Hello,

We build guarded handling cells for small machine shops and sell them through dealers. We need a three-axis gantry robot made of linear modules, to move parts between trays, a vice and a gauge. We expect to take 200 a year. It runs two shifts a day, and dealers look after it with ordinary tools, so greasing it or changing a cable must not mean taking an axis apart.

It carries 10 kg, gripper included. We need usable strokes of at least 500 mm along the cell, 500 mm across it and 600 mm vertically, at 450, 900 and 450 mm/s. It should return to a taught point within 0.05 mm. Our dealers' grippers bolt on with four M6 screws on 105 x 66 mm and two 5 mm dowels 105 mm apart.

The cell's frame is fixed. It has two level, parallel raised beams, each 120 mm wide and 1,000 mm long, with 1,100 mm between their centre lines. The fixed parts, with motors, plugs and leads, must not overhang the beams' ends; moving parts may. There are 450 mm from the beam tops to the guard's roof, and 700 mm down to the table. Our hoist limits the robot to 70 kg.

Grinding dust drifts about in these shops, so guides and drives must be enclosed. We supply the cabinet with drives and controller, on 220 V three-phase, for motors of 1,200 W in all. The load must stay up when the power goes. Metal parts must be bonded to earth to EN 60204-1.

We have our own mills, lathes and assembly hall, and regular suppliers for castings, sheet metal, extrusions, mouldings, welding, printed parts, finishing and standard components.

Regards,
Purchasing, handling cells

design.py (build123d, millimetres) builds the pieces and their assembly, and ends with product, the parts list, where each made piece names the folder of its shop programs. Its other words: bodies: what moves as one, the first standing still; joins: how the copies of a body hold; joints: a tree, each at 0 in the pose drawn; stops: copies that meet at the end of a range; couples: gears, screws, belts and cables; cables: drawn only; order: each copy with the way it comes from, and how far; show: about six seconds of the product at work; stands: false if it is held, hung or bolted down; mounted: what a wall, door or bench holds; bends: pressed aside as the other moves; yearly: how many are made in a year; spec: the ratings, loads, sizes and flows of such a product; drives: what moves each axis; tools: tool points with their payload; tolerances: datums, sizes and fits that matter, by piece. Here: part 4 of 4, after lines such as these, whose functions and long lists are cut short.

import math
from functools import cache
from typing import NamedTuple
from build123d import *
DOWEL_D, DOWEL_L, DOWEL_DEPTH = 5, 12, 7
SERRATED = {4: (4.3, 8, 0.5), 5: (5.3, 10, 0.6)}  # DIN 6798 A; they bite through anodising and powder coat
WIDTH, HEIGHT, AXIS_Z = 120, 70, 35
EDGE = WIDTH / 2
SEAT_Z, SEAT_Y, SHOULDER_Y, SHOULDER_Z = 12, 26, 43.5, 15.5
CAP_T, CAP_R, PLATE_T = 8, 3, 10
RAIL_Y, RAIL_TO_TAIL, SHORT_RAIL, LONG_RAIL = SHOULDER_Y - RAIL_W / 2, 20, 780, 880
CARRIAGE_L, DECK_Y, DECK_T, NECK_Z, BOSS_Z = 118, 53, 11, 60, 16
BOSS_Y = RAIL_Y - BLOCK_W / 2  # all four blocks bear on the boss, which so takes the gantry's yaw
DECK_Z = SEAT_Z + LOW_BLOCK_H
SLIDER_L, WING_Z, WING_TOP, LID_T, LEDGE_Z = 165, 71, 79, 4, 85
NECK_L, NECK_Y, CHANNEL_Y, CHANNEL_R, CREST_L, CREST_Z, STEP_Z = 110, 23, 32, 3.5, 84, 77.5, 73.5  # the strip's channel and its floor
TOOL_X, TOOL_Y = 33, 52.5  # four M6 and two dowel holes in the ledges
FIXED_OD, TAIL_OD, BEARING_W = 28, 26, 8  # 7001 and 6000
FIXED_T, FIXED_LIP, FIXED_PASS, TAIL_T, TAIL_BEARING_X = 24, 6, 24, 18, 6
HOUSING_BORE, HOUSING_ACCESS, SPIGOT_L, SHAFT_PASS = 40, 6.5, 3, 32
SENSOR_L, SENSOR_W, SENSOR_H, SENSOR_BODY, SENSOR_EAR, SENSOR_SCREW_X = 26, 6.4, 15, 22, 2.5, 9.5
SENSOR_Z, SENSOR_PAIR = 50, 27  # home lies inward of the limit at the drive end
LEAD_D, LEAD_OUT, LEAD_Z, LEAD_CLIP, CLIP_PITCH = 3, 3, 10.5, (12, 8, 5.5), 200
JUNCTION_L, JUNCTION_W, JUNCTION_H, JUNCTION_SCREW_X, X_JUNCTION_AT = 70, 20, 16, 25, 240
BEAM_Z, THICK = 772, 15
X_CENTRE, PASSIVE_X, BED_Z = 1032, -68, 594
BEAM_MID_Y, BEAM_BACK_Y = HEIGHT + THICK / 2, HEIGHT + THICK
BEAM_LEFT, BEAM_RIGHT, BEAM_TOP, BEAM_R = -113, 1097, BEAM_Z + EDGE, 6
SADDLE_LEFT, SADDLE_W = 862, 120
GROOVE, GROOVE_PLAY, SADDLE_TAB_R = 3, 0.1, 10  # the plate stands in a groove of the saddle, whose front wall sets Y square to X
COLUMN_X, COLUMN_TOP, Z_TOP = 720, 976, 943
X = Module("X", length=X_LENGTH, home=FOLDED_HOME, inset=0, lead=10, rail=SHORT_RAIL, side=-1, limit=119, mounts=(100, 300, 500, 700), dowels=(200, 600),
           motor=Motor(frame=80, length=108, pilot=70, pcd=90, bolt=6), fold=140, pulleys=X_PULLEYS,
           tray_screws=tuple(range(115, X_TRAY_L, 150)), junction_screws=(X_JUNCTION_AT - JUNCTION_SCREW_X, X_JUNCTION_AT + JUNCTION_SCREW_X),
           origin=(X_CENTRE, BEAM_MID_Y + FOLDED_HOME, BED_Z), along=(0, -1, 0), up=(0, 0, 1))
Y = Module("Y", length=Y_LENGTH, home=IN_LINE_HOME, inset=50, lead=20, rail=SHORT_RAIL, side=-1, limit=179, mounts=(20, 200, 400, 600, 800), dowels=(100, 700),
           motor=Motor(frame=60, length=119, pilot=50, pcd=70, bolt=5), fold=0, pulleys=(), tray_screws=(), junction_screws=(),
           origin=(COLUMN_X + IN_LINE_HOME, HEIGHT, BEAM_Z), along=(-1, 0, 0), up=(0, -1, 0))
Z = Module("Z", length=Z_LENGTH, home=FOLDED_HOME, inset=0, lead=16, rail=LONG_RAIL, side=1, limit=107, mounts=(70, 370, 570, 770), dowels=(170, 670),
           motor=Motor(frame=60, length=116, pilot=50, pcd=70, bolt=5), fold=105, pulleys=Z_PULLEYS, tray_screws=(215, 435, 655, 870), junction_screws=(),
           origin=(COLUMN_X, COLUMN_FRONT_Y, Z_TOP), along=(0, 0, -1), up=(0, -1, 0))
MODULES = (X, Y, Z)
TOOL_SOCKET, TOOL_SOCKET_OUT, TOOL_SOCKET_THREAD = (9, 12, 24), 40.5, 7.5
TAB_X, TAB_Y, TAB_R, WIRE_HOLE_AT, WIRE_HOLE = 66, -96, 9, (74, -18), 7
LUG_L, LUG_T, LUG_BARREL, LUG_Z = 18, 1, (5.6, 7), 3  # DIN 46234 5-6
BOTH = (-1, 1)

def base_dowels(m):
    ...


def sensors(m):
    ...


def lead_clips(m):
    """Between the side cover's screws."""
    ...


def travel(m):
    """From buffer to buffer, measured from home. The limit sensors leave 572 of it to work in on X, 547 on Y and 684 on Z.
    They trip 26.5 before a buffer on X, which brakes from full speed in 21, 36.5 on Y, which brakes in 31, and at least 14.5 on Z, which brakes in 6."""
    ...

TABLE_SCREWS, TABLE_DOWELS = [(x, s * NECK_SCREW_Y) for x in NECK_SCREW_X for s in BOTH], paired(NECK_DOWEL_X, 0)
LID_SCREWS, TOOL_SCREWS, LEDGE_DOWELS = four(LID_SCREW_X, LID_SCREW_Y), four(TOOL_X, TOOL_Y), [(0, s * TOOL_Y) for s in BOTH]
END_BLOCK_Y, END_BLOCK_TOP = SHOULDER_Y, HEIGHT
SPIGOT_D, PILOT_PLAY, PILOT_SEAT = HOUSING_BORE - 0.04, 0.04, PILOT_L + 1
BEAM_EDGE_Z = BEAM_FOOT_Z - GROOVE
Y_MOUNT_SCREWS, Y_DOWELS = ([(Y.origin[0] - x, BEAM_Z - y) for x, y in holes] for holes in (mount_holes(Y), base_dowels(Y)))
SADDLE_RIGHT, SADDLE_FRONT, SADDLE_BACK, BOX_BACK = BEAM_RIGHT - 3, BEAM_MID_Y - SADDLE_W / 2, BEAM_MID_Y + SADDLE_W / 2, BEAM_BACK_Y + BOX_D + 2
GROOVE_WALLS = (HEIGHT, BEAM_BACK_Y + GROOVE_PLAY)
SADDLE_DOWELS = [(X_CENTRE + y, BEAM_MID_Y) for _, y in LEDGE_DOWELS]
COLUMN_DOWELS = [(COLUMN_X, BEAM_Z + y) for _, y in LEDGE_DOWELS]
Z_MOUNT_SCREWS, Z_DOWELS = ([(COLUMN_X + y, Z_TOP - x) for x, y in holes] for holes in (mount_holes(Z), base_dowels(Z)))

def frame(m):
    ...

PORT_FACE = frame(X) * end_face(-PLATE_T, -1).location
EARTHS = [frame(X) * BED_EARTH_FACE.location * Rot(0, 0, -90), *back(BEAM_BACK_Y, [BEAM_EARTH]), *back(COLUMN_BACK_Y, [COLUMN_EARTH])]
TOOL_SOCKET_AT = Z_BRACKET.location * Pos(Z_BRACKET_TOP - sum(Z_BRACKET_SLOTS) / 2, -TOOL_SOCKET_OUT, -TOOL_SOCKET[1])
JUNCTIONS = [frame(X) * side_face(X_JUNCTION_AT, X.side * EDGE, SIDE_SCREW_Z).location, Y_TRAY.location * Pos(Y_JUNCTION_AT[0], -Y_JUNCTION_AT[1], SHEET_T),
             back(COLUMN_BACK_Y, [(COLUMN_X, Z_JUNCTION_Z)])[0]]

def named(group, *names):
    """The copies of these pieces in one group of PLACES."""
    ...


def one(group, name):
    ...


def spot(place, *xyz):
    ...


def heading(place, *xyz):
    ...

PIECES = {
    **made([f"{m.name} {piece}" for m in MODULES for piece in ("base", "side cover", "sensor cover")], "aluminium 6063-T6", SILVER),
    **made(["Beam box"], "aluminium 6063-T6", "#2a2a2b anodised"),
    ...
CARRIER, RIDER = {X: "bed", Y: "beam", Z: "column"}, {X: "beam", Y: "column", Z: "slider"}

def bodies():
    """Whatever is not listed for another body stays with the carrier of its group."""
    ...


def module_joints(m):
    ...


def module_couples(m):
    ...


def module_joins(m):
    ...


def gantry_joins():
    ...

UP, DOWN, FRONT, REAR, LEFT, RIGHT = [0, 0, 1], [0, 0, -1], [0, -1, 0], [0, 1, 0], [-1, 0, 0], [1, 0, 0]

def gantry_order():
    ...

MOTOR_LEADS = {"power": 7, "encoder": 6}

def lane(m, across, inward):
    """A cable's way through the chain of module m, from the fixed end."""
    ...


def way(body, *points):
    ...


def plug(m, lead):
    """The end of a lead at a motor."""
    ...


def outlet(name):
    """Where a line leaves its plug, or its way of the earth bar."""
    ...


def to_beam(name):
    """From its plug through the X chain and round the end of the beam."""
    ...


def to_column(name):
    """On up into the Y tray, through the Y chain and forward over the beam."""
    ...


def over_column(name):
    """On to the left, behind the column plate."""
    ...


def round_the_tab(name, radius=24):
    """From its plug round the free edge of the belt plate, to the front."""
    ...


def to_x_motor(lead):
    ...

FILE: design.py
def to_y_motor(lead):
    (x, y, z), into = plug(Y, lead)
    start = to_beam(f"Y {lead}")
    _, (_, rear, low), _ = start[-1]
    return [*start, *way("beam", ((x + 50, rear, low), LEFT), ((x, rear - 36, (low + z) / 2 + 8), (0, -3, 2)), ((x, y, z), into))]


def to_z_motor(lead):
    (x, y, z), into = plug(Z, lead)
    start = over_column(f"Z {lead}")
    _, (_, rear, high), _ = start[-1]
    return [*start, *way("column", ((x + 45, rear, high), LEFT), ((x, y + 45, z + 40), (0, -1, -2)), ((x, y, z), into))]


def junction_port(k, end, across=0, up=JUNCTION_H / 2):
    return spot(JUNCTIONS[k], end * JUNCTION_L / 2, across, up), heading(JUNCTIONS[k], -end, 0, 0)


def sensor_leads(m):
    """The two from the head run side by side; the one from the tail runs in its clips, and then joins them."""
    f, out = frame(m), []
    along = lambda x, z, go=-1: (spot(f, x, m.side * (EDGE + LEAD_OUT), z), heading(f, go, 0, 0))
    for k, x in enumerate(sensors(m)):
        root, line = (spot(f, x, m.side * (EDGE + LEAD_OUT), SENSOR_Z - SENSOR_BODY / 2), heading(f, 0, 0, -1)), 12 - 4 * k
        clipped = [along(x - 14, LEAD_Z), along(lead_clips(m)[-1] - 10, LEAD_Z)]
        if m is X:
            rest = [*clipped, junction_port(0, 1)] if k == 2 else [along(x + 20 - 8 * k, 4 + 8 * k, 1), junction_port(0, -1, 10 * k - 6, LEAD_OUT)]
        else:
            rest = [*clipped, along(m.home + 30, line)] if k == 2 else [along(x - 24 + line, line)]
            if m is Y:
                rest += [along(20, line), ((905, BEAM_BACK_Y + 3 * k, BEAM_TOP + 7), (2, 1, 0)), junction_port(1, 1, 4 * k - 4)]
            else:
                port, side = junction_port(2, 1, 4 * k - 4), COLUMN_X + EDGE + LEAD_OUT
                _, y, z = port[0]
                rest += [*([along(Z_TOP - z + 16, line)] if k else []), ((side, y - 10, z), REAR), ((side - 10, y, z), LEFT), port]
        out.append(way(CARRIER[m], root, *rest))
    return out


def trunks():
    start, port = round_the_tab("X trunk"), junction_port(0, -1, 0, 11)
    (left, _, low), (x, y, z) = start[-1][1], port[0]
    return [[*start, *way("bed", ((left, y + 80, low), FRONT), ((left + 30, y + 50, low), RIGHT), ((x - 30, y + 50, z), RIGHT), ((x, y + 20, z), FRONT), port)],
            [*to_beam("Y trunk"), *way("beam", ((1063, 143, 755), UP), ((1055, 115, 800), (-1, -2, 3)), junction_port(1, -1))],
            [*over_column("Z trunk"), *way("column", ((670, 66, 946), LEFT), ((640, 25, 905), (0, -1, -2)), ((660, -4, 865), (3, -1, -2)), junction_port(2, -1))]]


def tool_line():
    (x, y, z), chain = spot(TOOL_SOCKET_AT, -TOOL_SOCKET[2] / 2, 0, TOOL_SOCKET[1] / 2), lane(Z, 6.5, 0)
    inner, front, _ = chain[-1][1]
    return [*over_column("tool line"), *way("column", ((660, 20, 925), (-2, -2, -3)), ((648, -10, 870), (0, -1, -3))), *chain,
            *way("slider", ((inner, front, z), UP), (((inner + x) / 2, (front + y) / 2, z + 14), (x - inner, y - front, 0)), ((x, y, z), DOWN))]


def earth_wires():
    lugs = [(spot(place, LUG_L, 0, SERRATED[5][2] + LUG_Z), heading(place, -1, 0, 0)) for place in EARTHS]
    start, beam, column = outlet("bed earth"), to_beam("beam earth"), to_column("column earth")
    (_, rear, low), (x, y, z), (_, behind, level), (side, _, high) = start[0], spot(PORT_FACE, *WIRE_HOLE_AT, -PLATE_T), beam[-1][1], column[-1][1]
    lug_x, lug_y, lug_z = lugs[0][0]
    return [way("bed", start, ((x, rear + (z - low) / 2, (low + z) / 2), UP), ((x, rear, z), FRONT), ((x, y, z), FRONT),
                (((x + lug_x) / 2, lug_y + 17, lug_z - 17), FRONT), lugs[0]),
            [*beam, *way("beam", ((1055, behind, level), LEFT), ((1025, behind - 40, level), FRONT), lugs[1])],
            [*column, *way("column", ((side, 4, high), FRONT), lugs[2])]]


def cable(d, through):
    return {"d": d, "finish": "black rubber", "through": through}


RATED_TORQUE, RATED_RPM, SCREW_EFFICIENCY = 1.27, 3000, 0.87
PEAK = {X: 3, Y: 2.1, Z: 3}  # times the rated torque; Y's drive is limited to 70 %, for the guide spacer's joint


def drive(m):
    feed = m.lead * m.pulleys[1].teeth / m.pulleys[0].teeth if m.fold else m.lead  # for one turn of the motor
    thrust = round(2000 * math.pi * RATED_TORQUE * SCREW_EFFICIENCY / feed)
    return {"joint": m.name, "by": named(m.name, f"{m.name} motor", f"{m.name} rotor"), "rated": thrust, "peak": round(PEAK[m] * thrust), "speed": RATED_RPM * feed / 60,
            "brake": m is Z}


def tolerances():
    """The faces and bores that line the screw up with its guides, and that set the three axes square. Each is named by a point on it."""
    bore = lambda *at: {"at": list(at), "size": "H7"}
    placed = lambda *at, within=0.04: {"at": list(at), "position": within}
    face = lambda *at, within=0.02: {"at": list(at), "place": within}
    sheet = lambda datums, *features: {"general": "ISO 2768-mK", "datums": [list(d) for d in datums], "features": list(features)}
    out, half, shoulder = {}, TAIL_T / 2, (SEAT_Z + SHOULDER_Z) / 2
    for name, d, side in (("Bearing block", FIXED_OD, -1), ("Tail block", TAIL_OD, 1), ("Coupling housing", HOUSING_BORE, -1)):
        out[name] = sheet([(half, 0, SEAT_Z), (half, side * END_BLOCK_Y, AXIS_Z)], bore(half, -d / 2, AXIS_Z) | placed(half, -d / 2, AXIS_Z))
    for m in MODULES:
        x = m.length / 2
        out[f"{m.name} base"] = sheet([(x, -SHOULDER_Y, 0), (x, -SHOULDER_Y, shoulder)], *[face(x, s * (SEAT_Y + 3), SEAT_Z, within=0.03) for s in BOTH],
                                      placed(*base_dowels(m)[0], DOWEL_DEPTH / 2, within=0.06))
        if m.fold:
            out[f"{m.name} belt plate"] = sheet([(EDGE, AXIS_Z, 0)], bore(m.fold + m.motor.pilot / 2, AXIS_Z, PLATE_T / 2))
    out["Motor plate"] = sheet([(EDGE - 10, AXIS_Z, 0)], bore(Y.motor.pilot / 2, AXIS_Z, PLATE_T - PILOT_SEAT / 2))
    boss = (BOSS_Z + DECK_Z) / 2
    out["Carriage"] = sheet([(0, -RAIL_Y, DECK_Z), (0, -BOSS_Y, boss)], face(0, BOSS_Y, boss), face(0, NECK_Y, NECK_Z),
                            *[placed(*at, NECK_Z - DOWEL_DEPTH / 2) for at in TABLE_DOWELS])
    out["Slider table"] = sheet([(0, 0, NECK_Z), (*TABLE_DOWELS[0], NECK_Z + DOWEL_DEPTH / 2)], *[face(TOOL_X / 2, s * TOOL_Y, LEDGE_Z) for s in BOTH],
                                *[placed(*at, WING_TOP) for at in LEDGE_DOWELS])
    out["Saddle"] = sheet([(X_CENTRE, SADDLE_FRONT + 10, 0), (*SADDLE_DOWELS[0], DOWEL_DEPTH / 2)], face(X_CENTRE, GROOVE_WALLS[0], THICK - GROOVE / 2))
    out["Beam plate"] = sheet([(SADDLE_LEFT, BEAM_Z, THICK), (X_CENTRE, BEAM_EDGE_Z, THICK / 2)],
                              *[placed(*at, THICK - DOWEL_DEPTH / 2, within=0.1) for at in Y_DOWELS])
    out["Column plate"] = sheet([(COLUMN_X, BEAM_Z, 0), (*COLUMN_DOWELS[0], DOWEL_DEPTH / 2)], *[placed(*at, THICK / 2, within=0.08) for at in Z_DOWELS])
    return out


product = {
    "name": "Three-axis gantry robot of ball screw linear modules",
    "yearly": 200,
    "pieces": PIECES,
    "bodies": bodies(),
    "joins": [*[join for m in MODULES for join in module_joins(m)], *gantry_joins()],
    "joints": [joint for m in MODULES for joint in module_joints(m)],
    "stops": [{"joint": m.name, "at": at, "between": [buffer, block]}
              for m in MODULES for at, buffer, block in zip(travel(m), named(m.name, "Buffer")[::2], named(m.name, "Bearing block", "Tail block"))],
    # Each slider lifts its sealing strip off the magnets, and lays it down again behind it.
    "bends": [[one(m.name, f"{m.name} sealing strip"), copy] for m in MODULES for copy in named(m.name, "Slider table", "Table screw", "Glide pad", "Wiper")],
    "couples": [couple for m in MODULES for couple in module_couples(m)],
    "drives": [drive(m) for m in MODULES],
    "tools": [{"on": one("Z", "Slider table"), "at": spot(frame(Z), Z.home, TOOL_Y, LEDGE_Z), "payload_kg": 10}],
    # The cabinet is not drawn. It holds three servo drives, each with a braking resistor, the controller and a safety relay.
    # Its stop button and the guard's door switches make a category 1 stop: the drives brake to rest, and then take the torque off and drop the Z brake.
    # Z brakes at full torque, and Y at 70 % of it. X pushes the beam at one end, so its ramps are set to 6 m/s2.
    # The passive foot and the guide spacer hold by friction: their faces are dry, and their screws are 12.9, M6 at 13 N m and M4 at 4.2 N m.
    # Without power, each drive shorts its motor through a dynamic brake. The guard's doors stay locked until all three axes stand.
    # Each drive has its own breaker, and limits its motor's current and heat; each 24 V rail has its own fuse.
    # Each line reaches the robot at a coupler of its own, which carries its screen through:
    #   220 V three-phase from each drive, 2.8 A rated and 8.4 A peak, on Y limited to 5.9 A: X, Y and Z motor, each by a Power coupler and a screened lead of 4 x 0.75 mm2 with earth
    #   24 V 0.4 A from the Z drive's brake output: Z brake, by a further pair in the Z power lead
    #   5 V 0.2 A from each drive's feedback port: X, Y and Z encoder, each by an Encoder coupler and a screened lead
    #   24 V 0.3 A from the controller's supply: nine sensors (home and two limits an axis, to nine inputs), by one Signal coupler, trunk and junction box an axis
    #   24 V 2 A from the controller's tool output: Tool socket-1, by a Signal coupler and the tool line
    #   Earth from the cabinet: each motor by its power lead; Earth bar-1 by a wire of 6 mm2, and from it X base, beam and column, each by 4 mm2 to an earth screw
    "cables": [*[cable(d, to_motor(lead)) for to_motor in (to_x_motor, to_y_motor, to_z_motor) for lead, d in MOTOR_LEADS.items()],
               *[cable(5, trunk) for trunk in trunks()], *[cable(LEAD_D, lead) for m in MODULES for lead in sensor_leads(m)], cable(4.5, tool_line()),
               *[cable(4.5, wire) for wire in earth_wires()]],
    "tolerances": tolerances(),
    "order": gantry_order(),
    "show": [{"move": {"X": 380, "Y": 120, "Z": 20}, "seconds": 1.2}, {"move": {"Z": 420}, "seconds": 1.2}, {"move": {"Z": 170}, "seconds": 0.8},
             {"move": {"X": 120, "Y": 480}, "seconds": 0.8}, {"move": {"Z": 420}, "seconds": 0.8}, {"move": {"X": 35, "Y": 45, "Z": 20}, "seconds": 1.2}],
    # The user bolts X and the passive rail to a frame inside a guard, and shims them level and parallel within 0.05.
    "stands": False,
    "mounted": ["X base-1", "Passive rail-1"],
    "spec": {"grams": 63000, "volts": 220, "watts": 1200},
}
